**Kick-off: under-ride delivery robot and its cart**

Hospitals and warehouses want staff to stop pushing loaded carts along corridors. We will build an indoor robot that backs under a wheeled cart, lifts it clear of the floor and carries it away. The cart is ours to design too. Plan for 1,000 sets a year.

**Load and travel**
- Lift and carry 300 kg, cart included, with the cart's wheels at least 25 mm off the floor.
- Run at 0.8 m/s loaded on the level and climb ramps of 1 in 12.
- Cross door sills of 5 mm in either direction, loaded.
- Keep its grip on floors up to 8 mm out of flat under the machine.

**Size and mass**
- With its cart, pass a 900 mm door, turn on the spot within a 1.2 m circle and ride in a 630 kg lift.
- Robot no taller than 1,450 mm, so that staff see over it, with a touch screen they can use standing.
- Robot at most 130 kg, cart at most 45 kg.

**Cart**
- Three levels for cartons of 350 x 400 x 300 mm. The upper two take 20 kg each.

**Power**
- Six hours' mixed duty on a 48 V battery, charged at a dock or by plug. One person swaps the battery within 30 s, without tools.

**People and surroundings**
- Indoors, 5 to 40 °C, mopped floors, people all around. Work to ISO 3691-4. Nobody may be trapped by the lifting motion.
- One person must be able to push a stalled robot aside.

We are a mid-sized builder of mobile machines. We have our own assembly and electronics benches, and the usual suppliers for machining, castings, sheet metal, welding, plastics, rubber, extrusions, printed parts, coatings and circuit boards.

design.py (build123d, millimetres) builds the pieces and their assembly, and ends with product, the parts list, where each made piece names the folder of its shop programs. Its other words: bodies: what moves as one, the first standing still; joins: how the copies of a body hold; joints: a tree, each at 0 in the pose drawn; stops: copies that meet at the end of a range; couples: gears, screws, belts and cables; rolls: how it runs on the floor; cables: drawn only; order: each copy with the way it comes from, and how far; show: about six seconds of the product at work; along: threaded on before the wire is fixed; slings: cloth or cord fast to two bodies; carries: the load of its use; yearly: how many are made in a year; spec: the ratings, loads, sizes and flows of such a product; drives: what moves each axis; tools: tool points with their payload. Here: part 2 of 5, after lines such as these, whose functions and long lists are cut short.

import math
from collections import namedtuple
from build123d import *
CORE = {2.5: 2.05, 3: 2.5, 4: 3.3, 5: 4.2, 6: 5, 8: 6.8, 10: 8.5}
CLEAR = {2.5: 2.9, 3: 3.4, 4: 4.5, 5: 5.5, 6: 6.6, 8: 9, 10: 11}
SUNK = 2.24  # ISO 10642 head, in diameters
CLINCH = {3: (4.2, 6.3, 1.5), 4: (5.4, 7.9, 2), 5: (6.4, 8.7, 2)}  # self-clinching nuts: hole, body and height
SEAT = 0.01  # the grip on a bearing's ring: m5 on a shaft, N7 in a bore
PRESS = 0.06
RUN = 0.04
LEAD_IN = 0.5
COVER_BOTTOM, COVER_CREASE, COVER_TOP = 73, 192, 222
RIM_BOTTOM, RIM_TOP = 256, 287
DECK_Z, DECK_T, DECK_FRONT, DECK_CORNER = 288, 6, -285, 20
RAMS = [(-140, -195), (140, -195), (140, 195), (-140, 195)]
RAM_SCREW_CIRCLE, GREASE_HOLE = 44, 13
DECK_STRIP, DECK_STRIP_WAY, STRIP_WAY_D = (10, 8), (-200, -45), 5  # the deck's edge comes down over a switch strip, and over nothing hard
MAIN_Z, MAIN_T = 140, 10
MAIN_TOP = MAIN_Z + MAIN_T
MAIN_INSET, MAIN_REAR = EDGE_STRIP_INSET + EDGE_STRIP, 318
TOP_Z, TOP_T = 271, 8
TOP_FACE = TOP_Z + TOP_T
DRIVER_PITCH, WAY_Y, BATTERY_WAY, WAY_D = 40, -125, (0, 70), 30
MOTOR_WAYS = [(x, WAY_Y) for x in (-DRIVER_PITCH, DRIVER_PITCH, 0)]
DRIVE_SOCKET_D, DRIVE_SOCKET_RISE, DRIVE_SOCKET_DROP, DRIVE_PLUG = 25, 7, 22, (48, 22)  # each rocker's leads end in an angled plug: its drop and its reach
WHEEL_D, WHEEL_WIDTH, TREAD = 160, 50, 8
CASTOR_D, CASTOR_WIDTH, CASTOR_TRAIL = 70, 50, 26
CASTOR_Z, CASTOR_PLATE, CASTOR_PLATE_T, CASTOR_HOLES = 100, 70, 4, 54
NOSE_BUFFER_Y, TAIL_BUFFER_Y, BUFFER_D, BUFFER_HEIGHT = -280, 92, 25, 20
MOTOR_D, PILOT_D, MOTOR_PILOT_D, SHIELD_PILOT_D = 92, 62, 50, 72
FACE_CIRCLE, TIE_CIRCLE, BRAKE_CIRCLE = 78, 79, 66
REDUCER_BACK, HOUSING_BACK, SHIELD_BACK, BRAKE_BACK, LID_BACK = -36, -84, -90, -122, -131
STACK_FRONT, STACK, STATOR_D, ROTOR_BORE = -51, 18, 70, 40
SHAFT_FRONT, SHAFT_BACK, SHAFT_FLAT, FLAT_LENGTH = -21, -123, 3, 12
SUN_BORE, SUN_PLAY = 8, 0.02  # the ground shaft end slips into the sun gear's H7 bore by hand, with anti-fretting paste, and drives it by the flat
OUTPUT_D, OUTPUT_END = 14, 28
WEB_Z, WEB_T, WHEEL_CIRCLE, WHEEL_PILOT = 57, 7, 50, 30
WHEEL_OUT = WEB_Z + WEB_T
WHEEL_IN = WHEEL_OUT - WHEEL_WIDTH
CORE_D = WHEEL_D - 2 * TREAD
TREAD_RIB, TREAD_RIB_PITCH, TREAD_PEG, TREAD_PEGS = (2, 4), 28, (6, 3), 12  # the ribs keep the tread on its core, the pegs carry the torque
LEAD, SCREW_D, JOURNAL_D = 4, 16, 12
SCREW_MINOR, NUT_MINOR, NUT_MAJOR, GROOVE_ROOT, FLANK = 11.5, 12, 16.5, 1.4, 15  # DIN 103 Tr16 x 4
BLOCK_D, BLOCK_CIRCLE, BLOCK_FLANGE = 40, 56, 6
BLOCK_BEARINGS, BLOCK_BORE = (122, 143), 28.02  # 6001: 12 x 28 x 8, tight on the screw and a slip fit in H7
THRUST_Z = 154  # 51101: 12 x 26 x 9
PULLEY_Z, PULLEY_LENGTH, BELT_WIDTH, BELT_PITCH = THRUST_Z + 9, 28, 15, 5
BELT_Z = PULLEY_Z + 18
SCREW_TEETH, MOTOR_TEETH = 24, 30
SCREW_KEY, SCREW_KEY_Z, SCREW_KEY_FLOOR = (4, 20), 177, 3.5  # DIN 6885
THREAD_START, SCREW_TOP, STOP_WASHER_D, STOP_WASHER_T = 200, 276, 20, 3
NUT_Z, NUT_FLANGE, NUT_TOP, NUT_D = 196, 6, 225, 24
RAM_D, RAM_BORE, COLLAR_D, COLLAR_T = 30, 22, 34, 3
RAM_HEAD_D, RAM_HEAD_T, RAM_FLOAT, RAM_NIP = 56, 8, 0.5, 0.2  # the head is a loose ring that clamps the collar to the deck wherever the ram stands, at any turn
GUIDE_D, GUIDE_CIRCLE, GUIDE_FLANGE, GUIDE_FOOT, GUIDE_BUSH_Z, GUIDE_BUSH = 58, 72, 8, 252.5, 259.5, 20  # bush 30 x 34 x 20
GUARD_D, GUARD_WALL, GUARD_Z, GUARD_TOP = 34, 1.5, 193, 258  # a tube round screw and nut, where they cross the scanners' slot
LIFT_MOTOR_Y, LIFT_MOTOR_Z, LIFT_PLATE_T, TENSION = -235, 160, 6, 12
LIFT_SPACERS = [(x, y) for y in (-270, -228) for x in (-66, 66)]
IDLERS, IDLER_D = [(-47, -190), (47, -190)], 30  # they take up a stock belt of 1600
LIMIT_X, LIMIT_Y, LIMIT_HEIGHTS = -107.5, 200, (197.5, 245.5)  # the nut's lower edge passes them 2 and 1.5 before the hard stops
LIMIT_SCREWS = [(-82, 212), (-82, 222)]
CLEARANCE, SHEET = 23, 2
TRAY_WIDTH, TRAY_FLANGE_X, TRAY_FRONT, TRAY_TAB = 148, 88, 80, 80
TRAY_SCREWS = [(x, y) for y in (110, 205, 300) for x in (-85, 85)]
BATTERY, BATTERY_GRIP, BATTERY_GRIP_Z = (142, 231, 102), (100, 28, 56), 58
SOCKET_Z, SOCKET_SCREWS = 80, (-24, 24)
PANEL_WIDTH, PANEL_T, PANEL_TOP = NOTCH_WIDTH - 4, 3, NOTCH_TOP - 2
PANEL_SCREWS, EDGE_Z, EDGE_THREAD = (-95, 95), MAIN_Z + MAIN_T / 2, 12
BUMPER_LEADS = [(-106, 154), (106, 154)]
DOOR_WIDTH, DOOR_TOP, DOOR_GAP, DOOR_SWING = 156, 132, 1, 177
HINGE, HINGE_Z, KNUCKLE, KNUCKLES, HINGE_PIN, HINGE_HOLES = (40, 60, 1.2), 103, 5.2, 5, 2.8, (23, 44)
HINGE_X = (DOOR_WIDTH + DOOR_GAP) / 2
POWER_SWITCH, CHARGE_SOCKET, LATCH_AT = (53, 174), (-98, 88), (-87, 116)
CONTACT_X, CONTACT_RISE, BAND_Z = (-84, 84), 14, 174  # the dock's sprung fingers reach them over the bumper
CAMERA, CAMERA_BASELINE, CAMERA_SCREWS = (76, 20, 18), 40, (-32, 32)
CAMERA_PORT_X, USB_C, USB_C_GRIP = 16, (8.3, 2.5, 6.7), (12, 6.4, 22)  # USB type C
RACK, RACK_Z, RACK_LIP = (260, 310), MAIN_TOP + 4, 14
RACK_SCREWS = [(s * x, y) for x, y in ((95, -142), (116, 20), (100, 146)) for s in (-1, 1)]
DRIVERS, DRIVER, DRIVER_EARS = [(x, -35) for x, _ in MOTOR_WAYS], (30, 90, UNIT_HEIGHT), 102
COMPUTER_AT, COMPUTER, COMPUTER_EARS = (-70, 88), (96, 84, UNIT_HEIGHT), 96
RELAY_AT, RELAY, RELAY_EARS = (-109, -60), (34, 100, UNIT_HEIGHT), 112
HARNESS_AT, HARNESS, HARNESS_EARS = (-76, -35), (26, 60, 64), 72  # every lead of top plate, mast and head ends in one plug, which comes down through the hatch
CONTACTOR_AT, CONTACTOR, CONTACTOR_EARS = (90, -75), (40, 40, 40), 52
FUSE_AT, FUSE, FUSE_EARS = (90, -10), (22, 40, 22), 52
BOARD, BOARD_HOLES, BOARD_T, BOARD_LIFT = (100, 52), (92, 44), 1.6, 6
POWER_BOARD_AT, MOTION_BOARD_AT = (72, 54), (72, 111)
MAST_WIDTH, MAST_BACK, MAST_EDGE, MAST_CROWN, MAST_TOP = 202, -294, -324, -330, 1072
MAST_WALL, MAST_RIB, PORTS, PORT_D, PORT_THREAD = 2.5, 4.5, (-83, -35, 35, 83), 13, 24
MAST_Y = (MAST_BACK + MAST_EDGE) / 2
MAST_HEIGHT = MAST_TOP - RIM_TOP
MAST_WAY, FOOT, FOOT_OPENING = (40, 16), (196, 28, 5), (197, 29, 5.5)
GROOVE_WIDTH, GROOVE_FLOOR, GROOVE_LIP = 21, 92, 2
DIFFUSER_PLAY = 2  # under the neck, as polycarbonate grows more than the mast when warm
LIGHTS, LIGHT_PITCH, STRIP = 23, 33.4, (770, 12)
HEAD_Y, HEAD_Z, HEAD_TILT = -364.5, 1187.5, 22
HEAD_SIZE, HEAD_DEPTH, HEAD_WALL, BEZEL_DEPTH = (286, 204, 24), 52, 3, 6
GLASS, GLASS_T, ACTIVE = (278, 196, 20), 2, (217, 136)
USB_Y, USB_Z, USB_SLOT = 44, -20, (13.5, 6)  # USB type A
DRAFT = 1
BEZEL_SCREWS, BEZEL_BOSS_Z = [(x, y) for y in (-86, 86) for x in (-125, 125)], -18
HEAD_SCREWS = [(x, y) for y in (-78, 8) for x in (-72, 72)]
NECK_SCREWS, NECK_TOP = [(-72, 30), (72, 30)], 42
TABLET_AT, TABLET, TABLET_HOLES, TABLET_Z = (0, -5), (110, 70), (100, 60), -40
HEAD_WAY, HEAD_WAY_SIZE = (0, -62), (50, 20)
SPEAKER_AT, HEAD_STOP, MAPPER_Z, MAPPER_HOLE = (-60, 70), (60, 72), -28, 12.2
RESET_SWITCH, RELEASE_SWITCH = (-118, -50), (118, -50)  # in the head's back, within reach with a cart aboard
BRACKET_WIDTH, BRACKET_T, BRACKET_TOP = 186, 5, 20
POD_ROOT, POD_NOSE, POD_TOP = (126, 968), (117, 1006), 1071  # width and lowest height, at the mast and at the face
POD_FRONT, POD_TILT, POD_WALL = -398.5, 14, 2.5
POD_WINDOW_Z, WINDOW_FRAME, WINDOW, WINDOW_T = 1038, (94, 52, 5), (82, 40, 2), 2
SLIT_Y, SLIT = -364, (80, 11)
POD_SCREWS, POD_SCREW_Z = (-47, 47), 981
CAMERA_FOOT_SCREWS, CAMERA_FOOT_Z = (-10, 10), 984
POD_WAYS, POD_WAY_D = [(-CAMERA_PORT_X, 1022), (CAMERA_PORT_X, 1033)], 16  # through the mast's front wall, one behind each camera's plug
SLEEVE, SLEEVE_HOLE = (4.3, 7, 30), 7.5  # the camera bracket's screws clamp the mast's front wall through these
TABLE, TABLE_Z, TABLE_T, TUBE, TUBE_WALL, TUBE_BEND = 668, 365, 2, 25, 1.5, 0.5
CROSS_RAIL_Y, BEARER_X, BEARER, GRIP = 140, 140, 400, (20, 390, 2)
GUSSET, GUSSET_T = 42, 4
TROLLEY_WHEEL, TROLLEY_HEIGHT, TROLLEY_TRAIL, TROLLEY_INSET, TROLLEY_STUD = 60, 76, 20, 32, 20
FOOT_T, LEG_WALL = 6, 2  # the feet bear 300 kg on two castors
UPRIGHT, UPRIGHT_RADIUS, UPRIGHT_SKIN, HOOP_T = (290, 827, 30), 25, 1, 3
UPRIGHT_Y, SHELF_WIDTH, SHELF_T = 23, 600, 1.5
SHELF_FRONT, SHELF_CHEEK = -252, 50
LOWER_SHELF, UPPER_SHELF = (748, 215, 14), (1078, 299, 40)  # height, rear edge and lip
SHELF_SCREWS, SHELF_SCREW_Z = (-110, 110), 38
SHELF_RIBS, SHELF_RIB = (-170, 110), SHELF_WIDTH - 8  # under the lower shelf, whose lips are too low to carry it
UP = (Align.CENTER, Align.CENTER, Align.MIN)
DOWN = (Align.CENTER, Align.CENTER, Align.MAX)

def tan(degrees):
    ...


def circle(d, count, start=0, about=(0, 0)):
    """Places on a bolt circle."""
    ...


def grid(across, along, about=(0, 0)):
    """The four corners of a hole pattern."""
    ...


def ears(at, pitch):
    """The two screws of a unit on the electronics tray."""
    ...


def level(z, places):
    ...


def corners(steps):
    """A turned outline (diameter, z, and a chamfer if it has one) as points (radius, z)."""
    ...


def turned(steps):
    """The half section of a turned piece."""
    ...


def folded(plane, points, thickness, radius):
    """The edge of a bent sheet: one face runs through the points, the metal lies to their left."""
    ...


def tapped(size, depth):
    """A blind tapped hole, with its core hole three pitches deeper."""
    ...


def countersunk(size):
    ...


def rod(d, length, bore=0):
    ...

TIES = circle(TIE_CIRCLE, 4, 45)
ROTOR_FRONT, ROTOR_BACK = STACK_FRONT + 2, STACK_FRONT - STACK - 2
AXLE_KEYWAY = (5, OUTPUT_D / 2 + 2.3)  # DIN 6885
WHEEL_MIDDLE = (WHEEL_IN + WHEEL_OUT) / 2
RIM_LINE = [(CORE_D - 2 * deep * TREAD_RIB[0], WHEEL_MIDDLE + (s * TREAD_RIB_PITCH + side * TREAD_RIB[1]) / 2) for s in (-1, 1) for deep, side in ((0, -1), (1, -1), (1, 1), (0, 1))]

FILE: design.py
WHEEL_CORE = [(WHEEL_PILOT, WEB_Z, LEAD_IN), (CORE_D - 12, WEB_Z, 3), (CORE_D - 12, WHEEL_IN, LEAD_IN), (CORE_D, WHEEL_IN), *RIM_LINE, (CORE_D, WHEEL_OUT), (WHEEL_PILOT, WHEEL_OUT, LEAD_IN)]
PEGS = [Rot(0, 0, 360 * k / TREAD_PEGS) * Location((CORE_D / 2, 0, WHEEL_MIDDLE), (0, 90, 0)) for k in range(TREAD_PEGS)]


def make_wheel_core():
    with BuildPart() as core:
        revolve(turned(WHEEL_CORE), Axis.Z)
        with Locations(*circle(WHEEL_CIRCLE, 6)):
            Hole(CLEAR[6] / 2)
        with Locations(*PEGS):
            Hole(TREAD_PEG[0] / 2, TREAD_PEG[1])
    return core.part


def make_tread():
    with BuildPart() as tread:
        with BuildSketch(Plane.XZ) as half:
            edge = WHEEL_D / 2 - WHEEL_WIDTH / 2 * tan(DRAFT)
            Polygon((CORE_D / 2, WHEEL_IN), (edge, WHEEL_IN), (WHEEL_D / 2, WHEEL_MIDDLE), (edge, WHEEL_OUT), (CORE_D / 2, WHEEL_OUT), *corners(RIM_LINE)[::-1], align=None)
            fillet(half.vertices().group_by(Axis.X)[-2], 4)
        revolve(axis=Axis.Z)
        with Locations(*PEGS):
            Cylinder(TREAD_PEG[0] / 2, 2 * TREAD_PEG[1])
    return tread.part


# Lift

BLOCK_SHOULDER = BLOCK_BEARINGS[1] + 8.2
BLOCK = [(BLOCK_BORE, BLOCK_BEARINGS[0] - 2, LEAD_IN), (BLOCK_D, BLOCK_BEARINGS[0] - 2, LEAD_IN), (BLOCK_D, MAIN_TOP), (70, MAIN_TOP, LEAD_IN), (70, MAIN_TOP + BLOCK_FLANGE, LEAD_IN),
         (38, MAIN_TOP + BLOCK_FLANGE), (38, THRUST_Z + 4, LEAD_IN), (27, THRUST_Z + 4, LEAD_IN), (27, THRUST_Z), (19, THRUST_Z), (19, BLOCK_SHOULDER), (BLOCK_BORE, BLOCK_SHOULDER)]


def make_bearing_block():
    with BuildPart() as block:
        revolve(turned(BLOCK), Axis.Z)
        with Locations(*level(MAIN_TOP, circle(BLOCK_CIRCLE, 4, 45))):
            Hole(CLEAR[5] / 2, 20)
    return block.part


BLOCK_SPACER = rod(16, BLOCK_BEARINGS[1] - BLOCK_BEARINGS[0] - 8, JOURNAL_D + 0.1)


def make_block_spacer():
    """It keeps the inner rings apart; they are pressed onto the screw from below, and no force crosses the balls."""
    with BuildPart() as spacer:
        revolve(turned(BLOCK_SPACER), Axis.Z)
    return spacer.part


SCREW_SHOULDER, SCREW_TAP, SCREW_CLIP_Z = PULLEY_Z + PULLEY_LENGTH, 12, BLOCK_BEARINGS[0] - 0.3
LIFT_SCREW = [(0, BLOCK_BEARINGS[0] - 4), (JOURNAL_D + SEAT, BLOCK_BEARINGS[0] - 4, LEAD_IN), (JOURNAL_D + SEAT, SCREW_CLIP_Z - 1.1), (11.5, SCREW_CLIP_Z - 1.1),  # DIN 471 groove
              (11.5, SCREW_CLIP_Z), (JOURNAL_D + SEAT, SCREW_CLIP_Z), (JOURNAL_D + SEAT, SCREW_SHOULDER), (SCREW_D, SCREW_SHOULDER), (SCREW_D, SCREW_SHOULDER + 2),
              (11.2, SCREW_SHOULDER + 2), (11.2, THREAD_START), (SCREW_D, THREAD_START), (SCREW_D, SCREW_TOP, 2), (0, SCREW_TOP)]


def groove_turn(root, mouth):
    """One turn of a trapezoidal groove, from the diameter of its root to just past that of its mouth."""
    half = GROOVE_ROOT / 2
    wide = half + abs(mouth - root) / 2 * tan(FLANK)
    with BuildPart() as turn:
        with BuildSketch(Plane.XZ):
            with BuildLine():
                Polyline((root / 2, -half), (mouth / 2, -wide), (mouth / 2, wide), (root / 2, half), close=True)
            make_face()
        sweep(path=Edge.make_helix(LEAD, LEAD, root / 2), is_frenet=True)
    return turn.part


def make_lift_screw():
    turn = groove_turn(SCREW_MINOR, SCREW_D + 0.6)
    with BuildPart() as screw:
        revolve(turned(LIFT_SCREW), Axis.Z)
        for z in range(THREAD_START - LEAD, SCREW_TOP + LEAD, LEAD):
            add(Pos(0, 0, z) * turn, mode=Mode.SUBTRACT)
        with BuildSketch(Plane((SCREW_KEY_FLOOR, 0, SCREW_KEY_Z), (0, 0, 1), (1, 0, 0))):
            SlotOverall(*SCREW_KEY[::-1])
        extrude(amount=4, mode=Mode.SUBTRACT)
        with Locations((0, 0, SCREW_TOP)):
            tapped(5, SCREW_TAP)
    return screw.part


def make_stop_washer():
    """The nut meets it just past the top of the stroke."""
    with BuildPart() as washer:
        Cylinder(STOP_WASHER_D / 2, STOP_WASHER_T, align=UP)
        Hole(CLEAR[5] / 2)
    return washer.part


NUT_GROOVE_Z = THREAD_START + LEAD // 2
NUT = [(NUT_MINOR, NUT_Z), (RAM_D - 0.5, NUT_Z, 1), (RAM_D - 0.5, NUT_Z + NUT_FLANGE), (NUT_D + PRESS, NUT_Z + NUT_FLANGE), (NUT_D + PRESS, NUT_TOP, LEAD_IN), (NUT_MINOR, NUT_TOP)]


def make_lift_nut():
    turn = groove_turn(NUT_MAJOR, NUT_MINOR - 0.6)
    with BuildPart() as nut:
        revolve(turned(NUT), Axis.Z)
        for z in range(NUT_GROOVE_Z - 3 * LEAD, NUT_TOP + LEAD, LEAD):
            add(Pos(0, 0, z) * turn, mode=Mode.SUBTRACT)
    return nut.part


COLLAR_Z, RAM_HEAD_Z = DECK_Z - COLLAR_T, DECK_Z - RAM_HEAD_T
RAM = [(NUT_D, NUT_Z + NUT_FLANGE, LEAD_IN), (RAM_D - RUN, NUT_Z + NUT_FLANGE, LEAD_IN), (RAM_D - RUN, COLLAR_Z), (COLLAR_D, COLLAR_Z, 0.3), (COLLAR_D, DECK_Z, LEAD_IN),
       (RAM_BORE, DECK_Z), (RAM_BORE, NUT_TOP + 1), (NUT_D, NUT_TOP + 1)]


def make_ram():
    with BuildPart() as ram:
        revolve(turned(RAM), Axis.Z)
    return ram.part


RAM_HEAD = [(RAM_D + 2 * RAM_FLOAT, RAM_HEAD_Z, LEAD_IN), (RAM_HEAD_D, RAM_HEAD_Z, LEAD_IN), (RAM_HEAD_D, DECK_Z - RAM_NIP, LEAD_IN), (COLLAR_D + 2 * RAM_FLOAT, DECK_Z - RAM_NIP, 0.3),
            (COLLAR_D + 2 * RAM_FLOAT, COLLAR_Z), (RAM_D + 2 * RAM_FLOAT, COLLAR_Z)]


def make_ram_head():
    with BuildPart() as head:
        revolve(turned(RAM_HEAD), Axis.Z)
        with Locations(*level(DECK_Z, circle(RAM_SCREW_CIRCLE, 4, 45))):
            Hole(2.5, 20)
    return head.part


GUIDE = [(GUARD_D + 0.1, GUIDE_FOOT, LEAD_IN), (46, GUIDE_FOOT, 1), (46, TOP_Z - GUIDE_FLANGE), (86, TOP_Z - GUIDE_FLANGE, LEAD_IN), (86, TOP_Z, LEAD_IN), (GUIDE_D, TOP_Z),
         (GUIDE_D, GUIDE_BUSH_Z + GUIDE_BUSH, LEAD_IN), (34, GUIDE_BUSH_Z + GUIDE_BUSH, 1), (34, GUIDE_BUSH_Z), (31, GUIDE_BUSH_Z), (31, GUARD_TOP), (GUARD_D + 0.1, GUARD_TOP)]


def make_ram_guide():
    with BuildPart() as guide:
        revolve(turned(GUIDE), Axis.Z)
        with Locations(*level(TOP_Z, circle(GUIDE_CIRCLE, 4, 45))):
            Hole(2.5, 20)
    return guide.part


def make_ram_guard():
    """The limit switches sense the nut through it."""
    with BuildPart() as guard:
        with BuildSketch(Plane.XY.offset(GUARD_Z)):
            Circle(GUARD_D / 2)
            Circle(GUARD_D / 2 - GUARD_WALL, mode=Mode.SUBTRACT)
        extrude(amount=GUARD_TOP - GUARD_Z)
    return guard.part


def make_lift_motor_plate():
    """It slides toward the tail to tension the belt."""
    with BuildPart() as plate:
        with BuildSketch():
            with Locations((0, LIFT_MOTOR_Y)):
                RectangleRounded(160, 112, 12)
                Circle(PILOT_D / 2 - 2, mode=Mode.SUBTRACT)
            with Locations(*circle(FACE_CIRCLE, 6, 30, (0, LIFT_MOTOR_Y))):
                Circle(CLEAR[6] / 2, mode=Mode.SUBTRACT)
        extrude(amount=LIFT_PLATE_T)
        with Locations(*IDLERS, *LIFT_SPACERS):
            Hole(3)
    return plate.part


LIFT_PLATE_TOP = LIFT_MOTOR_Z + LIFT_PLATE_T
IDLER_Z = BELT_Z - 9
IDLER_PIN = [(CLEAR[6], LIFT_PLATE_TOP), (15, LIFT_PLATE_TOP, LEAD_IN), (15, IDLER_Z), (10 + SEAT, IDLER_Z), (10 + SEAT, IDLER_Z + 17.8, 0.3), (CLEAR[6], IDLER_Z + 17.8)]


def make_idler_pin():
    with BuildPart() as pin:
        revolve(turned(IDLER_PIN), Axis.Z)
    return pin.part


LIMIT_HOLES = [(LIMIT_X + x, z) for z in LIMIT_HEIGHTS for x in (-2, 10)]


def make_limit_bracket():
    x, foot = LIMIT_SCREWS[0][0], LIMIT_HEIGHTS[0] - 6
    with BuildPart() as bracket:
        extrude(folded(Plane.YZ.offset(x), [(LIMIT_Y + 28, TOP_Z), (LIMIT_Y, TOP_Z), (LIMIT_Y, foot)], SHEET, SHEET), amount=10, both=True)
        with Locations((LIMIT_X - 9, LIMIT_Y, foot)):
            Box(x - LIMIT_X + 9, SHEET, LIMIT_HEIGHTS[1] + 5 - foot, align=Align.MIN)
        with BuildSketch(Plane.XY.offset(TOP_Z)):
            with Locations(*LIMIT_SCREWS):
                SlotCenterToCenter(3, CLEAR[4])  # to set the switches' gap
        extrude(amount=-SHEET, mode=Mode.SUBTRACT)
        with Locations(*[Location((x, LIMIT_Y, z), (90, 0, 0)) for x, z in LIMIT_HOLES]):
            Hole(CLINCH[3][0] / 2, 5)
    return bracket.part


# Battery bay and electronics

def make_battery_tray():
    half, start = TRAY_WIDTH / 2, TRAY_FRONT + 8
    with BuildPart() as tray:
        hat = [(-TRAY_FLANGE_X - 4, MAIN_Z - SHEET), (-half, MAIN_Z - SHEET), (-half, CLEARANCE), (half, CLEARANCE), (half, MAIN_Z - SHEET), (TRAY_FLANGE_X + 4, MAIN_Z - SHEET)]
        extrude(folded(Plane.XZ.offset(-start), hat, SHEET, SHEET), amount=MAIN_REAR - start, dir=(0, 1, 0))
        extrude(folded(Plane.YZ, [(TRAY_FRONT, CLEARANCE + TRAY_TAB), (TRAY_FRONT, CLEARANCE), (start + 10, CLEARANCE)], SHEET, SHEET), amount=45, both=True)
        with Locations(*level(MAIN_Z, TRAY_SCREWS)):
            Hole(CLEAR[5] / 2, 5)
        with Locations(Location((0, TRAY_FRONT + SHEET, SOCKET_Z), (-90, 0, 0))):
            Box(34, 16, 10, mode=Mode.SUBTRACT)
            with Locations(*[(x, 0) for x in SOCKET_SCREWS]):
                countersunk(3)
    return tray.part


REAR = Plane((0, MAIN_REAR, 0), (-1, 0, 0), (0, 1, 0)).location  # seen from behind
HINGE_SCREWS = grid(*HINGE_HOLES, (HINGE_X, HINGE_Z))  # in the door and in the panel by turns


def make_rear_panel():
    with BuildPart() as panel:
        with BuildSketch():
            with Locations((0, (COVER_BOTTOM + PANEL_TOP) / 2)):
                RectangleRounded(PANEL_WIDTH, PANEL_TOP - COVER_BOTTOM, 4)
            RectangleRounded(DOOR_WIDTH + 2 * DOOR_GAP, 2 * (DOOR_TOP + DOOR_GAP), 2, mode=Mode.SUBTRACT)
            holes = [([(x, EDGE_Z) for x in PANEL_SCREWS], CLEAR[5]), ([LATCH_AT], CLINCH[5][0]), ([POWER_SWITCH, CHARGE_SOCKET], 16.2), (BUMPER_LEADS, STRIP_WAY_D),
                     ([(x, BAND_Z) for x in CONTACT_X], 12.2), ([(s * CAMERA_BASELINE / 2, BAND_Z) for s in (-1, 1)], 12), ([(x, BAND_Z) for x in CAMERA_SCREWS], CLEAR[3]), (HINGE_SCREWS[1::2], 3)]
            for places, d in holes:
                with Locations(*places):
                    Circle(d / 2, mode=Mode.SUBTRACT)
        extrude(amount=PANEL_T)
    return panel.part


def make_battery_door():
    """It lies flush in the rear panel, against the end of the tray; a quarter turn of the latch frees it."""
    with BuildPart() as door:
        with BuildSketch():
            with Locations((0, (CLEARANCE + DOOR_TOP) / 2)):
                RectangleRounded(DOOR_WIDTH, DOOR_TOP - CLEARANCE, 3)
        extrude(amount=PANEL_T)
        with Locations(*HINGE_SCREWS[::2]):
            Hole(1.5)
    return door.part


UNIT_SCREWS = [place for at, pitch in [*((at, DRIVER_EARS) for at in DRIVERS), (COMPUTER_AT, COMPUTER_EARS), (RELAY_AT, RELAY_EARS), (CONTACTOR_AT, CONTACTOR_EARS), (FUSE_AT, FUSE_EARS),
                                       (HARNESS_AT, HARNESS_EARS)] for place in ears(at, pitch)]
BOARD_SCREWS = grid(*BOARD_HOLES, POWER_BOARD_AT) + grid(*BOARD_HOLES, MOTION_BOARD_AT)


def make_electronics_tray():
    half = RACK[0] / 2
    with BuildPart() as tray:
        extrude(folded(Plane.XZ, [(-half, RACK_LIP), (-half, 0), (half, 0), (half, RACK_LIP)], SHEET, SHEET), amount=RACK[1] / 2, both=True)
        for places, d in ((RACK_SCREWS, CLEAR[5]), (UNIT_SCREWS, CLINCH[4][0]), (BOARD_SCREWS, CLINCH[3][0]), (MOTOR_WAYS[:2], DRIVE_SOCKET_D + 0.3), ([MOTOR_WAYS[2], BATTERY_WAY], WAY_D)):
            with Locations(*places):
                Hole(d / 2, 5)
    return tray.part


def make_power_board():
    with BuildPart() as board:
        with BuildSketch():
            RectangleRounded(*BOARD, 2)
            with Locations(*grid(*BOARD_HOLES)):
                Circle(1.6, mode=Mode.SUBTRACT)
        extrude(amount=BOARD_T)
    return board.part


def make_motion_board():
    return make_power_board()


# Mast

def mast_outline(inset=0, z=0):
    half = MAST_WIDTH / 2
    with BuildSketch(Plane.XY.offset(z)) as edge:
        with BuildLine():
            Polyline((-half + inset, MAST_EDGE + inset), (-half + inset, MAST_BACK - inset), (half - inset, MAST_BACK - inset), (half - inset, MAST_EDGE + inset))
            ThreePointArc((half - inset, MAST_EDGE + inset), (0, MAST_CROWN + inset), (-half + inset, MAST_EDGE + inset))
        make_face()
    return edge.sketch


def mast_section():
    half, depth = MAST_WIDTH / 2, MAST_BACK - MAST_EDGE
    with BuildSketch() as voids:
        add(mast_outline(MAST_WALL))
        Rectangle(2 * (GROOVE_FLOOR - MAST_RIB), 1000, mode=Mode.INTERSECT)
        with Locations(*[(x, MAST_Y) for x in PORTS]):
            Circle(PORT_D / 2 + 0.2, mode=Mode.SUBTRACT)
        with Locations(*[(x, MAST_Y) for x in PORTS[1:3]]):
            Rectangle(MAST_RIB, 2 * depth, mode=Mode.SUBTRACT)
        with Locations(*[(s * (PORTS[-1] + PORT_D / 2), MAST_Y) for s in (-1, 1)]):
            Rectangle(PORT_D, PORT_D, mode=Mode.SUBTRACT)
    with BuildSketch() as section:
        add(mast_outline())
        fillet(section.vertices(), 2)
        add(voids.sketch, mode=Mode.SUBTRACT)
        for s in (-1, 1):
            with Locations((s * (GROOVE_FLOOR + half - GROOVE_LIP) / 2, MAST_Y)):
                Rectangle(half - GROOVE_LIP - GROOVE_FLOOR, depth - 2 * MAST_WALL, mode=Mode.SUBTRACT)
            with Locations((s * half, MAST_Y)):
                Rectangle(4 * GROOVE_LIP, GROOVE_WIDTH, mode=Mode.SUBTRACT)
        with Locations(*[(x, MAST_Y) for x in PORTS]):
            Circle(CORE[8] / 2, mode=Mode.SUBTRACT)
    return section.sketch


MAST_CROSS_HOLES = [(x, POD_SCREW_Z) for x in POD_SCREWS] + [(x, CAMERA_FOOT_Z) for x in CAMERA_FOOT_SCREWS]


def make_mast():
    with BuildPart() as mast:
        extrude(mast_section(), amount=MAST_HEIGHT)
        with Locations(*[(x, MAST_Y, z) for x in PORTS for z in (0, MAST_HEIGHT - PORT_THREAD)]):
            Cylinder(4, PORT_THREAD, align=UP, mode=Mode.SUBTRACT)
        with Locations(*[Location((x, MAST_CROWN, z - RIM_TOP), (90, 0, 0)) for x, z in MAST_CROSS_HOLES]):
            Hole(CLEAR[4] / 2, 50)
        with Locations(*[Location((x, MAST_BACK, CAMERA_FOOT_Z - RIM_TOP), (-90, 0, 0)) for x in CAMERA_FOOT_SCREWS]):
            Hole(SLEEVE_HOLE / 2, 2 * MAST_WALL)
        with Locations(*[Location((x, MAST_CROWN, z - RIM_TOP), (90, 0, 0)) for x, z in POD_WAYS]):
            Hole(POD_WAY_D / 2, 10)
    return mast.part


def make_mast_foot():
    """It carries the mast through the rim."""
    with BuildPart() as foot:
        with BuildSketch():
            RectangleRounded(*FOOT)
            SlotOverall(*MAST_WAY, mode=Mode.SUBTRACT)
            with Locations(*[(x, 0) for x in PORTS]):
                Circle(CLEAR[8] / 2, mode=Mode.SUBTRACT)
        extrude(amount=RIM_TOP - TOP_FACE)
    return foot.part


DIFFUSER = [(0.1, 10.8), (0.1, 12.3), (6.8, 12.3), (6.8, 10.3), (9, 10.3), (9, -10.3), (6.8, -10.3), (6.8, -12.3), (0.1, -12.3), (0.1, -10.8), (5.3, -10.8), (5.3, -8.8), (7.2, -8.8), (7.2, 8.8), (5.3, 8.8), (5.3, 10.8)]


def make_diffuser():
    """x runs out from the groove's floor."""
    with BuildPart() as diffuser:
        with BuildSketch():
            Polygon(*DIFFUSER[::-1], align=None)
        extrude(amount=MAST_HEIGHT - DIFFUSER_PLAY)
    return diffuser.part


def make_light_strip():
    with BuildPart() as strip:
        Box(*STRIP, BOARD_T, align=UP)
    return strip.part


# Head

HEAD = Pos(0, HEAD_Y, HEAD_Z) * Rot(90 - HEAD_TILT, 0, 0)
HEAD_FLOOR = HEAD_WALL - HEAD_DEPTH


def on_head(x, y, z=-HEAD_DEPTH):
    """Where a point of the head lies in the robot."""
    return (HEAD * Pos(x, y, z)).position


def head_outline(inset, z):
    with BuildSketch(Plane.XY.offset(z)) as edge:
        RectangleRounded(HEAD_SIZE[0] - 2 * inset, HEAD_SIZE[1] - 2 * inset, HEAD_SIZE[2] - inset)
    return edge.sketch


def head_body(inset):
    with BuildPart() as body:
        extrude(head_outline(inset, -BEZEL_DEPTH), amount=-(HEAD_DEPTH - BEZEL_DEPTH - inset), taper=DRAFT)
        fillet(body.faces().sort_by(Axis.Z)[0].edges(), 6 - inset)
    return body.part


def boss(root, tip, height, mode=Mode.ADD):
    """A drafted boss or core pin that stands on the current places."""
    Cone(root / 2, tip / 2, height, align=UP, mode=mode)


TABLET_SCREWS = grid(*TABLET_HOLES, TABLET_AT)
WELL_FLOOR = BEZEL_BOSS_Z - HEAD_WALL
GRILLE = [SPEAKER_AT, *circle(12, 6, 0, SPEAKER_AT), *circle(24, 12, 0, SPEAKER_AT)]
MAPPER = Pos(0, HEAD_SIZE[1] / 2 - HEAD_WALL + (MAPPER_Z + BEZEL_DEPTH) * tan(DRAFT), MAPPER_Z) * Rot(-90 - DRAFT, 0, 0)
USB = Pos(HEAD_WALL - HEAD_SIZE[0] / 2 - (USB_Z + BEZEL_DEPTH) * tan(DRAFT), USB_Y, USB_Z) * Rot(0, -90 - DRAFT, 0)


def usb_core(length=8):
    """The slot in the head's side, as the slide forms it."""
    with BuildPart() as core:
        with BuildSketch(Plane.YZ.offset(HEAD_WALL + 1 - HEAD_SIZE[0] / 2)):
            with Locations((USB_Y, USB_Z)):
                RectangleRounded(*USB_SLOT, 1)
        extrude(amount=-length)
    return core.part


def make_head_shell(drilled=True):
    with BuildPart() as shell:
        add(head_body(0))
        add(head_body(HEAD_WALL), mode=Mode.SUBTRACT)
        with Locations(*level(HEAD_FLOOR - 1, BEZEL_SCREWS)):
            boss(13, 11.8, BEZEL_BOSS_Z - HEAD_FLOOR + 1)
        with Locations(*level(-HEAD_DEPTH, BEZEL_SCREWS)):
            boss(8.6, 7.4, WELL_FLOOR + HEAD_DEPTH, Mode.SUBTRACT)  # screw wells
        with Locations(*level(HEAD_FLOOR - 1, TABLET_SCREWS)):
            boss(6.3, 6, TABLET_Z - HEAD_FLOOR + 1)
        with Locations(*level(TABLET_Z, TABLET_SCREWS)):
            Hole(1.15, TABLET_Z - HEAD_FLOOR)
        for places, d in ((BEZEL_SCREWS + NECK_SCREWS, CLEAR[3]), (HEAD_SCREWS, CLEAR[5]), (GRILLE, 3), ([HEAD_STOP, RESET_SWITCH, RELEASE_SWITCH], 16.2)):
            with Locations(*places):
                Hole(d / 2, 2 * HEAD_DEPTH)
        with BuildSketch(Plane.XY.offset(-HEAD_DEPTH)):
            with Locations(HEAD_WAY):
                SlotOverall(*HEAD_WAY_SIZE)
        extrude(amount=HEAD_WALL, mode=Mode.SUBTRACT)
        add(usb_core(), mode=Mode.SUBTRACT)
        if drilled:
            with Locations(MAPPER):
                Hole(MAPPER_HOLE / 2, 5)
    return shell.part


def make_bezel():
    ledge = -GLASS_T - HEAD_WALL
    with BuildPart() as bezel:
        extrude(head_outline(0, -BEZEL_DEPTH), amount=BEZEL_DEPTH, taper=DRAFT)
        fillet(bezel.faces().sort_by(Axis.Z)[-1].edges(), 1.5)
        extrude(head_outline(HEAD_WALL + 0.25, -BEZEL_DEPTH), amount=-3, taper=DRAFT)  # spigot into the shell
        extrude(head_outline(HEAD_WALL + 1.8, -BEZEL_DEPTH - 3), amount=BEZEL_DEPTH + 3 + ledge, taper=DRAFT, mode=Mode.SUBTRACT)
        with BuildSketch():
            RectangleRounded(GLASS[0] + 1, GLASS[1] + 1, GLASS[2] + 0.5)
        extrude(amount=-GLASS_T, mode=Mode.SUBTRACT)
        with BuildSketch():
            RectangleRounded(ACTIVE[0] + 17, ACTIVE[1] + 18, 3)
        extrude(amount=-BEZEL_DEPTH, mode=Mode.SUBTRACT)
        with Locations(*level(BEZEL_BOSS_Z, BEZEL_SCREWS)):
            boss(7.6, 8, ledge - BEZEL_BOSS_Z + 0.5)
            boss(4, 3.99, 5, Mode.SUBTRACT)  # for the inserts
            boss(3.6, 3.3, ledge - BEZEL_BOSS_Z, Mode.SUBTRACT)
    return bezel.part


BRACKET_KNEE = (on_head(0, 0).Y - (on_head(0, 0).Z - MAST_TOP) * tan(HEAD_TILT), MAST_TOP)

def make_head_bracket():
    """Its foot lies on the mast, its flange carries the head."""
    top = on_head(0, BRACKET_TOP)
    with BuildPart() as bracket:
        extrude(folded(Plane.YZ, [(top.Y, top.Z), BRACKET_KNEE, (MAST_BACK - 4, MAST_TOP)], BRACKET_T, BRACKET_T), amount=BRACKET_WIDTH / 2, both=True)
        with Locations(*[(x, MAST_Y, MAST_TOP) for x in PORTS]):
            Hole(CLEAR[8] / 2, 6)
        with BuildSketch(Plane.XY.offset(MAST_TOP)):
            with Locations((0, MAST_Y - 2)):
                SlotOverall(*MAST_WAY)
        extrude(amount=BRACKET_T, mode=Mode.SUBTRACT)
        with Locations(*[HEAD * Pos(x, y, -HEAD_DEPTH) for x, y in HEAD_SCREWS]):
            Hole(2.5, 6)
        with BuildSketch(Plane(HEAD * Pos(*HEAD_WAY, -HEAD_DEPTH))):
            SlotOverall(*HEAD_WAY_SIZE)
        extrude(amount=-BRACKET_T, mode=Mode.SUBTRACT)
    return bracket.part


def neck_body(inset):
    """A wedge behind the head whose back runs on from the mast's, in the head's coordinates."""
    with BuildPart() as body:
        with BuildSketch(Plane.XY.offset(-HEAD_DEPTH)):
            with Locations((0, NECK_TOP - 100)):
                RectangleRounded(MAST_WIDTH + 1.6 - 2 * inset, 200 - 2 * inset, 6 - inset)
        extrude(amount=-100, taper=DRAFT)
        split(bisect_by=Plane(HEAD.inverse() * Location((0, MAST_BACK - inset, 0), (-90, 0, 0))), keep=Keep.BOTTOM)
    return body.part


def make_neck_cover():
    with BuildPart() as neck:
        add(neck_body(0))
        add(neck_body(HEAD_WALL), mode=Mode.SUBTRACT)
        with BuildPart(mode=Mode.PRIVATE) as bosses:
            with Locations(*level(-HEAD_DEPTH - 30, NECK_SCREWS)):
                boss(6.6, 6, 30)
                boss(1.9, 2.45, 30, Mode.SUBTRACT)
            add(neck_body(1), mode=Mode.INTERSECT)
        add(bosses.part)
        split(bisect_by=Plane(HEAD.inverse() * Pos(0, 0, MAST_TOP)), keep=Keep.TOP)
    return neck.part


# Camera pod

POD_SLOPE = math.degrees(math.atan2(POD_NOSE[1] - POD_ROOT[1], MAST_CROWN - POD_FRONT))
POD_FACE = Pos(0, POD_FRONT + (POD_WINDOW_Z - POD_NOSE[1]) * tan(POD_TILT), POD_WINDOW_Z) * Rot(90 - POD_TILT, 0, 0)
POD_BELLY = Pos(0, SLIT_Y, POD_ROOT[1] + (MAST_CROWN - SLIT_Y) * tan(POD_SLOPE)) * Rot(180 - POD_SLOPE, 0, 0)
CAMERA_SETBACK = CAMERA[2] + POD_WALL + 3
FRONT_CAMERA, FLOOR_CAMERA = POD_FACE * Pos(0, 0, -CAMERA_SETBACK), POD_BELLY * Pos(0, 0, -CAMERA_SETBACK)
POD_CAMERAS = [FRONT_CAMERA * Rot(0, 0, 180), FLOOR_CAMERA]  # one is turned round, so that their plugs pass each other


def pod_body(inset):
    """The pod as a solid, running on into the mast."""
    root, side = MAST_EDGE + 4, math.degrees(math.atan2((POD_ROOT[0] - POD_NOSE[0]) / 2, MAST_CROWN - POD_FRONT))
    walls = [POD_FACE, POD_BELLY, Location((0, root, POD_TOP), (DRAFT, 0, 0)), *(Pos(s * POD_ROOT[0] / 2, MAST_CROWN, 0) * Rot(0, 0, -s * side) * Rot(0, s * 90, 0) for s in (-1, 1))]
    with BuildPart() as body:
        with Locations((0, root, POD_WINDOW_Z)):
            Box(200, 120, 200, align=(Align.CENTER, Align.MAX, Align.CENTER))
        for wall in walls:
            split(bisect_by=Plane(wall).offset(-inset), keep=Keep.BOTTOM)
        fillet([edge for edge in body.edges() if edge.bounding_box().size.Y > 40], 9 - inset)
        fillet(body.faces().filter_by(Plane(POD_FACE))[0].edges(), 4 - inset)
    return body.part


def slit_core(depth=20):
    """The slit under the pod, as the slide forms it."""
    with BuildPart() as core:
        with BuildSketch(Plane(POD_BELLY).offset(-POD_WALL)):
            RectangleRounded(*SLIT, 2)
        extrude(amount=depth, dir=(0, 0, -1))
    return core.part


def make_camera_pod():
    with BuildPart() as pod:
        add(pod_body(0))
        add(pod_body(POD_WALL), mode=Mode.SUBTRACT)
        with BuildPart(mode=Mode.PRIVATE) as bosses:
            with Locations(*[Location((x, MAST_EDGE, POD_SCREW_Z), (90, 0, 0)) for x in POD_SCREWS]):
                boss(7.4, 8.2, 40)
                boss(3.6, 2.8, 40, Mode.SUBTRACT)
            split(bisect_by=Plane(POD_BELLY).offset(-1), keep=Keep.BOTTOM)
        add(bosses.part)
        with BuildSketch(Plane(POD_FACE).offset(1)):
            RectangleRounded(WINDOW[0] - 10, WINDOW[1] - 10, 3)
        extrude(amount=POD_WALL + 2, dir=(0, 1, 0), mode=Mode.SUBTRACT)
        add(slit_core(), mode=Mode.SUBTRACT)
        extrude(mast_outline(z=RIM_TOP), amount=MAST_HEIGHT, mode=Mode.SUBTRACT)
    return pod.part


def make_window_frame():
    with BuildPart() as frame:
        with BuildSketch():
            RectangleRounded(*WINDOW_FRAME)
            RectangleRounded(WINDOW[0] + 0.4, WINDOW[1] + 0.4, WINDOW[2] + 0.2, mode=Mode.SUBTRACT)
        extrude(amount=WINDOW_T + 1)
    return frame.part


def make_front_window():
    with BuildPart() as window:
        with BuildSketch():
            RectangleRounded(*WINDOW)
        extrude(amount=WINDOW_T)
    return window.part


def make_floor_window():
    with BuildPart() as window:
        with BuildSketch():
            RectangleRounded(SLIT[0] + 8, SLIT[1] + 8, 3)
        extrude(amount=-WINDOW_T)
    return window.part


def make_camera_bracket():
    """A foot on the mast, and a seat for each of the pod's two cameras."""
    floor, front = FLOOR_CAMERA.position, FRONT_CAMERA.position
    knee = (MAST_CROWN - SHEET, floor.Z - (MAST_CROWN - SHEET - floor.Y) * tan(POD_SLOPE))
    z = (floor.Z + (floor.Y - front.Y + front.Z * tan(POD_TILT)) * tan(POD_SLOPE)) / (1 + tan(POD_TILT) * tan(POD_SLOPE))
    elbow, top = (front.Y + (z - front.Z) * tan(POD_TILT), z), (FRONT_CAMERA * Pos(0, 10, 0)).position
    with BuildPart() as bracket:
        extrude(folded(Plane.YZ, [(top.Y, top.Z), elbow, knee, (knee[0], CAMERA_FOOT_Z - 7)], SHEET, SHEET), amount=CAMERA[0] / 2, both=True)
        with Locations(*[seat * Pos(x, 0, 0) for seat in (FRONT_CAMERA, FLOOR_CAMERA) for x in CAMERA_SCREWS]):
            Hole(CLEAR[3] / 2, 3)
        for seat in POD_CAMERAS:
            with BuildSketch(Plane(seat * Pos(CAMERA_PORT_X, 0))):
                RectangleRounded(USB_C_GRIP[0] + 3, USB_C_GRIP[1] + 3, 2)  # for the camera's plug
            extrude(amount=-SHEET, mode=Mode.SUBTRACT)
        with Locations(*[Location((x, MAST_CROWN, CAMERA_FOOT_Z), (90, 0, 0)) for x in CAMERA_FOOT_SCREWS]):
            Hole(CLINCH[4][0] / 2, 3)
    return bracket.part


# Cart

LEG_LENGTH, RAIL_LENGTH = TABLE_Z - TABLE_T - TROLLEY_HEIGHT - FOOT_T, TABLE - 2 * TUBE


def square_tube(length, wall=TUBE_WALL):
    with BuildPart() as tube:
        with BuildSketch():
            RectangleRounded(TUBE, TUBE, wall + TUBE_BEND)
            RectangleRounded(TUBE - 2 * wall, TUBE - 2 * wall, TUBE_BEND, mode=Mode.SUBTRACT)
        extrude(amount=length / 2, both=True)
    return tube.part


def make_cart_leg():
    return square_tube(LEG_LENGTH, LEG_WALL)


def make_cart_rail():
    return square_tube(RAIL_LENGTH)


def make_cart_bearer():
    return square_tube(BEARER)


def make_shelf_rib():
    return square_tube(SHELF_RIB)


def make_cart_gusset():
    with BuildPart() as gusset:
        with BuildSketch():
            Polygon((0, 0), (0, -GUSSET), (6, -GUSSET), (GUSSET, -6), (GUSSET, 0), align=None)
        extrude(amount=GUSSET_T / 2, both=True)
    return gusset.part


def make_cart_foot():
    with BuildPart() as foot:
        with BuildSketch():
            with Locations((0, TROLLEY_INSET / 2 + 1)):
                RectangleRounded(50, TROLLEY_INSET + 40, 10)
            with Locations((0, TROLLEY_INSET)):
                Circle(CLEAR[10] / 2, mode=Mode.SUBTRACT)
            Circle(3, mode=Mode.SUBTRACT)  # drains the leg
        extrude(amount=FOOT_T)
    return foot.part


def make_cart_table():
    with BuildPart() as table:
        with BuildSketch():
            RectangleRounded(TABLE, TABLE, 2)
        extrude(amount=TABLE_T)
    return table.part


HOOP_WIDTH = 28


def make_upright_hoop():
    half, high = UPRIGHT[0] / 2, UPRIGHT[1]
    with BuildPart() as hoop:
        extrude(folded(Plane.XY, [(half, 0), (half, high), (-half, high), (-half, 0)], HOOP_T, UPRIGHT_RADIUS - HOOP_T), amount=HOOP_WIDTH / 2, both=True)
    return hoop.part


SHELF_HOLES = [(x, shelf[0] + SHELF_SCREW_Z - TABLE_Z) for shelf in (LOWER_SHELF, UPPER_SHELF) for x in SHELF_SCREWS]


def make_outer_skin(holes=()):
    with BuildPart() as skin:
        with BuildSketch() as flat:
            Rectangle(UPRIGHT[0] - 2, UPRIGHT[1] - 1, align=(Align.CENTER, Align.MIN))
            fillet(flat.vertices().group_by(Axis.Y)[-1], UPRIGHT_RADIUS - 1)
            for place in holes:
                with Locations(place):
                    Circle(CLINCH[5][0] / 2, mode=Mode.SUBTRACT)
        extrude(amount=UPRIGHT_SKIN)
    return skin.part


def make_inner_skin():
    return make_outer_skin(SHELF_HOLES)


def shelf(rear, lip):
    """A tray with a cheek at each side and a lip in front and behind."""
    half, bend, corner = SHELF_WIDTH / 2, 2 * SHELF_T, 30
    with BuildPart() as tray:
        with BuildSketch():
            with Locations((0, (SHELF_FRONT + rear) / 2)):
                RectangleRounded(SHELF_WIDTH - 2 * bend, rear - SHELF_FRONT - 2 * bend, corner - bend)
        extrude(amount=SHELF_T)
        extrude(folded(Plane.YZ, [(SHELF_FRONT, lip), (SHELF_FRONT, 0), (rear, 0), (rear, lip)], SHELF_T, SHELF_T), amount=half - corner, both=True)
        with BuildPart() as cheeks:
            extrude(folded(Plane.XZ, [(-half, SHELF_CHEEK), (-half, 0), (half, 0), (half, SHELF_CHEEK)], SHELF_T, SHELF_T), amount=TABLE / 2, both=True)
            with BuildSketch(Plane.YZ):
                start, end, reach = SHELF_FRONT + corner, rear - corner, UPRIGHT[0] / 2 - 10
                Polygon((start, 0), (end, 0), (end, 12), (UPRIGHT_Y + reach, SHELF_CHEEK), (UPRIGHT_Y - reach, SHELF_CHEEK), (start, 12), align=None)
                with Locations(*[(UPRIGHT_Y + y, SHELF_SCREW_Z) for y in SHELF_SCREWS]):
                    Circle(CLEAR[5] / 2, mode=Mode.SUBTRACT)
            extrude(amount=SHELF_WIDTH, both=True, mode=Mode.INTERSECT)
    return tray.part


def make_lower_shelf():
    return shelf(*LOWER_SHELF[1:])


def make_upper_shelf():
    return shelf(*UPPER_SHELF[1:])


# Standard parts

KEY = {2.5: 2, 3: 2.5, 4: 3, 5: 4, 6: 5, 8: 6}
CAP = {2.5: 4.5, 3: 5.5, 4: 7, 5: 8.5, 6: 10, 8: 13}
BUTTON = {3: (5.7, 1.65, 2), 4: (7.6, 2.2, 2.5), 5: (9.5, 2.75, 3), 6: (10.5, 3.3, 4), 8: (14, 4.4, 5)}


def socket_screw(steps, key, top, depth):
    with BuildPart() as screw:
        revolve(turned(steps), Axis.Z)
        with BuildSketch(Plane.XY.offset(top)):
            RegularPolygon(key / 2, 6, major_radius=False)
        extrude(amount=-depth, mode=Mode.SUBTRACT)
    return screw.part


def cap_screw(d, length):
    return socket_screw([(0, -length), (d, -length, d / 10), (d, 0), (CAP[d], 0), (CAP[d], d, d / 10), (0, d)], KEY[d], d, 0.55 * d)


def button_screw(d, length):
    head, high, key = BUTTON[d]
    return socket_screw([(0, -length), (d, -length, d / 10), (d, 0), (head, 0), (head, 0.15 * high), (0.85 * head, 0.55 * high), (0.55 * head, high), (0, high)], key, high, 0.6 * high)


def sunk_screw(d, length):
    return socket_screw([(0, -length), (d, -length, d / 10), (d, (1 - SUNK) * d / 2), (SUNK * d, 0), (0, 0)], BUTTON[d][2], 0, 0.44 * d)


def tapping_screw(d, length):
    with BuildPart() as screw:
        revolve(turned([(0, -length), (0.2 * d, -length), (d, 0.8 * d - length), (d, 0), (1.9 * d, 0), (1.9 * d, 0.83 * d, 0.3 * d), (0, 0.83 * d)]), Axis.Z)
        with Locations((0, 0, 0.83 * d)):
            for turn in (0, 90):
                Box(d, 0.2 * d, 0.45 * d, rotation=(0, 0, turn), align=DOWN, mode=Mode.SUBTRACT)
    return screw.part


def hexagon(flats, high, bore=0, shank=None):
    """A nut, or a bolt with that shank."""
    with BuildPart() as part:
        with BuildSketch():
            RegularPolygon(flats / 2, 6, major_radius=False)
            if bore:
                Circle(bore / 2, mode=Mode.SUBTRACT)
        extrude(amount=high)
        if shank:
            Cylinder(shank[0] / 2, shank[1], align=DOWN)
    return part.part


def lock_nut():
    """M10, with its nylon collar."""
    with BuildPart() as nut:
        add(hexagon(16, 8.4, 10))
        revolve(turned([(10, 8.4), (15, 8.4), (15, 11.4, 1.1), (10, 11.4)]), Axis.Z)
    return nut.part


def round_part(*steps):
    with BuildPart() as part:
        revolve(turned(steps), Axis.Z)
    return part.part


def ring(bore, outside, high):
    return round_part((bore, 0), (outside, 0), (outside, high), (bore, high))


def buffer(high):
    return round_part((0, -high), (BUFFER_D, -high, 2), (BUFFER_D, 0), (6, 0), (6, 10, LEAD_IN), (0, 10))


def inner_ring(bore, outside, width):
    land = bore + 0.32 * (outside - bore)
    return round_part((bore, 0, 0.3), (land, 0), (land, width), (bore, width, 0.3))


def outer_ring(bore, outside, width):
    """With the balls and shields."""
    inside, land = bore + 0.32 * (outside - bore) + 0.1, outside - 0.3 * (outside - bore)
    return round_part((inside, 0.4), (land, 0.4), (land, 0), (outside, 0, 0.3), (outside, width, 0.3), (land, width), (land, width - 0.4), (inside, width - 0.4))


def circlip(groove, thickness, width, outside=True):
    """DIN 471 on a shaft, DIN 472 in a bore."""
    middle = groove / 2 + (width if outside else -width) / 2
    with BuildPart() as clip:
        with BuildSketch():
            Circle(middle + width / 2)
            Circle(middle - width / 2, mode=Mode.SUBTRACT)
            with Locations((0, -middle)):
                Rectangle(1.5 * width, 3 * width, mode=Mode.SUBTRACT)
            with Locations(*circle(2 * middle, 2, 270 - 80 * width / middle)[:1], *circle(2 * middle, 2, 270 + 80 * width / middle)[:1]):
                Circle(width / 4, mode=Mode.SUBTRACT)
        extrude(amount=thickness)
    return clip.part


def parallel_key(width, length):
    with BuildPart() as key:
        with BuildSketch():
            SlotOverall(length, width)
        extrude(amount=width)
    return key.part



def make_reducer_case():
    with BuildPart() as case:
        revolve(turned([(20.2, -6), (20.2, -3), (PILOT_D, -3), (PILOT_D, 0), (MOTOR_D, 0, 1), (MOTOR_D, REDUCER_BACK, 1), (MOTOR_PILOT_D, REDUCER_BACK), (MOTOR_PILOT_D, REDUCER_BACK + 3),
                        (17.2, REDUCER_BACK + 3), (17.2, -29), (60, -29), (60, -6)]), Axis.Z)
        with Locations(*circle(FACE_CIRCLE, 6, 30)):
            Hole(3, 15)
        with Locations(*level(REDUCER_BACK, TIES)):
            Hole(2, 14)
    return case.part


def make_reducer_sun():
    with BuildPart() as sun:
        revolve(turned([(0, -19), (26, -19), (26, -28.9), (17, -28.9), (17, -32.5), (0, -32.5)]), Axis.Z)
        with BuildSketch(Plane.XY.offset(SHAFT_FRONT + 0.5)):
            Circle(SUN_BORE / 2)
            with Locations((0, SHAFT_FLAT + RUN + 1)):
                Rectangle(10, 2, mode=Mode.SUBTRACT)
        extrude(amount=-14, mode=Mode.SUBTRACT)
        chamfer(sun.faces().sort_by(Axis.Z)[0].inner_wires()[0].edges(), LEAD_IN)
    return sun.part


def make_reducer_output():
    with BuildPart() as output:
        revolve(turned([(0, -18.9), (59.8, -18.9), (59.8, -6.1), (20, -6.1), (20, -2), (OUTPUT_D - 0.02, -2), (OUTPUT_D - 0.02, OUTPUT_END, LEAD_IN), (0, OUTPUT_END)]), Axis.Z)
        with BuildSketch(Plane((0, 0, OUTPUT_END / 2 + 1), (0, 0, 1), (1, 0, 0))):
            SlotOverall(22, AXLE_KEYWAY[0] - 0.02)
        extrude(amount=OUTPUT_D / 2 + 2)
    return output.part


def make_stator():
    with BuildPart() as stator:
        with BuildSketch(Plane.XY.offset(STACK_FRONT)):
            Circle(STATOR_D / 2)
            Circle(25.5, mode=Mode.SUBTRACT)
            with PolarLocations(25.5, 18):
                Rectangle(2.4, 1.2, mode=Mode.SUBTRACT)
        extrude(amount=-STACK)
    return stator.part


def make_windings():
    with BuildPart() as windings:
        for z in (STACK_FRONT, STACK_FRONT - STACK - 5):
            with BuildSketch(Plane.XY.offset(z)):
                Circle(STATOR_D / 2 - 2)
                Circle(26.8, mode=Mode.SUBTRACT)
            extrude(amount=5)
        with Locations((0, 0, STACK_FRONT + 5), (0, 0, STACK_FRONT - STACK - 5)):
            with PolarLocations(30, 18):
                Box(9, 1, 7, mode=Mode.SUBTRACT)
    return windings.part


def make_rotor():
    with BuildPart() as rotor:
        with BuildSketch(Plane.XY.offset(ROTOR_FRONT)):
            Circle(24.9)
            Circle(ROTOR_BORE / 2, mode=Mode.SUBTRACT)
            with PolarLocations(24.9, 20):
                Rectangle(5, 0.5, mode=Mode.SUBTRACT)
        extrude(amount=ROTOR_BACK - ROTOR_FRONT)
    return rotor.part


def pitch_radius(teeth):
    return teeth * BELT_PITCH / (2 * math.pi)


BELT_LAND, BELT_BACK = 0.57, 1.17


def pulley(teeth, bore, keyway, set_screw=False):
    tips = pitch_radius(teeth) - BELT_LAND
    with BuildPart() as wheel:
        with BuildSketch(Plane.XY.offset(9.5)):
            Circle(tips)
            with PolarLocations(tips, teeth):
                SlotOverall(4.3, 3.1, mode=Mode.SUBTRACT)
        extrude(amount=17)
        with Locations((0, 0, 8), (0, 0, PULLEY_LENGTH - 1.5)):
            Cylinder(tips + 2.5, 1.5, align=UP)
        Cylinder(tips - 5, 8, align=UP)
        Hole(bore / 2)
        Box(keyway[1], keyway[0], 100, align=(Align.MIN, Align.CENTER, Align.CENTER), mode=Mode.SUBTRACT)
        if set_screw:
            with Locations(Location((0, 0, 4), (-90, 0, 0))):
                Cylinder(2.5, 30, align=UP, mode=Mode.SUBTRACT)
    return wheel.part


BELT_WHEELS = [(RAMS[0], pitch_radius(SCREW_TEETH)), (IDLERS[0], -IDLER_D / 2 - BELT_BACK), ((0, LIFT_MOTOR_Y), pitch_radius(MOTOR_TEETH)), (IDLERS[1], -IDLER_D / 2 - BELT_BACK),
               *((ram, pitch_radius(SCREW_TEETH)) for ram in RAMS[1:])]


def belt_runs(out):
    """Start and end of each straight run, that far outside the pitch line."""
    runs = []
    for (a, first), (b, second) in zip(BELT_WHEELS, BELT_WHEELS[1:] + BELT_WHEELS[:1]):
        a, b = Vector(*a), Vector(*b)
        normal = (b - a).normalized().rotate(Axis.Z, -math.degrees(math.acos((first - second) / (b - a).length)))
        runs.append((a + normal * (first + out), b + normal * (second + out)))
    return runs


def belt_line(out):
    runs = belt_runs(out)
    with BuildLine() as line:
        for (start, end), (after, _) in zip(runs, runs[1:] + runs[:1]):
            Line(start, end)
            TangentArc(end, after, tangent=end - start)
    return line.wire()


def make_belt():
    with BuildPart() as belt:
        with BuildSketch():
            add(Face(belt_line(BELT_BACK), [belt_line(-BELT_LAND)]))
            teeth = [start + (end - start).normalized() * BELT_PITCH * k for start, end in belt_runs(-BELT_LAND - 0.35) for k in range(3, int((end - start).length / BELT_PITCH) - 2)]
            with Locations(*teeth):
                Circle(1.45)
        extrude(amount=BELT_WIDTH / 2, both=True)
    return belt.part


def make_castor_plate():
    with BuildPart() as plate:
        with BuildSketch():
            RectangleRounded(CASTOR_PLATE, CASTOR_PLATE, 8)
            with Locations(*grid(CASTOR_HOLES, CASTOR_HOLES)):
                Circle(CLEAR[8] / 2, mode=Mode.SUBTRACT)
        extrude(amount=-CASTOR_PLATE_T)
        revolve(turned([(0, -1), (56, -1), (56, -12, 2), (14, -12), (14, -18), (22, -18), (22, -21), (0, -21)]), Axis.Z)
    return plate.part


CASTOR_AXLE = (0, -CASTOR_TRAIL, CASTOR_D / 2 - CASTOR_Z)


def make_castor_fork():
    with BuildPart() as fork:
        with BuildSketch(Plane.YZ):
            Polygon((24, -20), (-24, -20), (-CASTOR_TRAIL - 30, CASTOR_AXLE[2] + 8), (-CASTOR_TRAIL + 30, CASTOR_AXLE[2] - 8), align=None)
            with Locations(CASTOR_AXLE[1:]):
                Circle(CASTOR_D / 2 - 3)
                Circle(6.05, mode=Mode.SUBTRACT)
        extrude(amount=5.9, both=True)
        with Locations((0, 0, -12.1)):
            Cylinder(27, 13, align=DOWN)
        revolve(turned([(0, -12), (14.1, -12), (14.1, -17.9), (22.4, -17.9), (22.4, -21.4), (0, -21.4)]), Axis.Z, mode=Mode.SUBTRACT)
    return fork.part


def make_castor_hubs():
    half, rim = CASTOR_WIDTH / 2, CASTOR_D - 14
    side = [(12, 6), (rim, 6), (rim, half - 1), (rim - 8, half - 1), (rim - 10, half), (0, half + 1.5)]
    return round_part(*side[::-1], *((d, -z) for d, z in side))


def make_castor_tyres():
    half, rim, groove = CASTOR_WIDTH / 2, CASTOR_D - 14, (CASTOR_WIDTH / 2 + 6.5) / 2
    with BuildPart() as tyres:
        revolve(turned([(rim, 6.5), (CASTOR_D, 6.5, 2), (CASTOR_D, groove - 1), (CASTOR_D - 2, groove), (CASTOR_D, groove + 1), (CASTOR_D, half, 3), (rim, half)]), Axis.Z)
        mirror(about=Plane.XY)
    return tyres.part


def make_battery():
    with BuildPart() as battery:
        Box(*BATTERY, align=(Align.CENTER, Align.MIN, Align.MIN))
        fillet(battery.edges().filter_by(Axis.Y), 5)
        with Locations((0, 0, SOCKET_Z - CLEARANCE - SHEET)):
            Box(33.4, 18, 15.4, mode=Mode.SUBTRACT)  # its plug, which bottoms on the socket
        with Locations((0, BATTERY[1], BATTERY_GRIP_Z)):
            Box(*BATTERY_GRIP, align=(Align.CENTER, Align.MAX, Align.CENTER), mode=Mode.SUBTRACT)
            with Locations((0, 0, BATTERY_GRIP[2] / 2)):
                Box(BATTERY_GRIP[0], 5, 18, align=(Align.CENTER, Align.MAX, Align.MAX))  # four fingers go in under this lip and hook behind it
    return battery.part
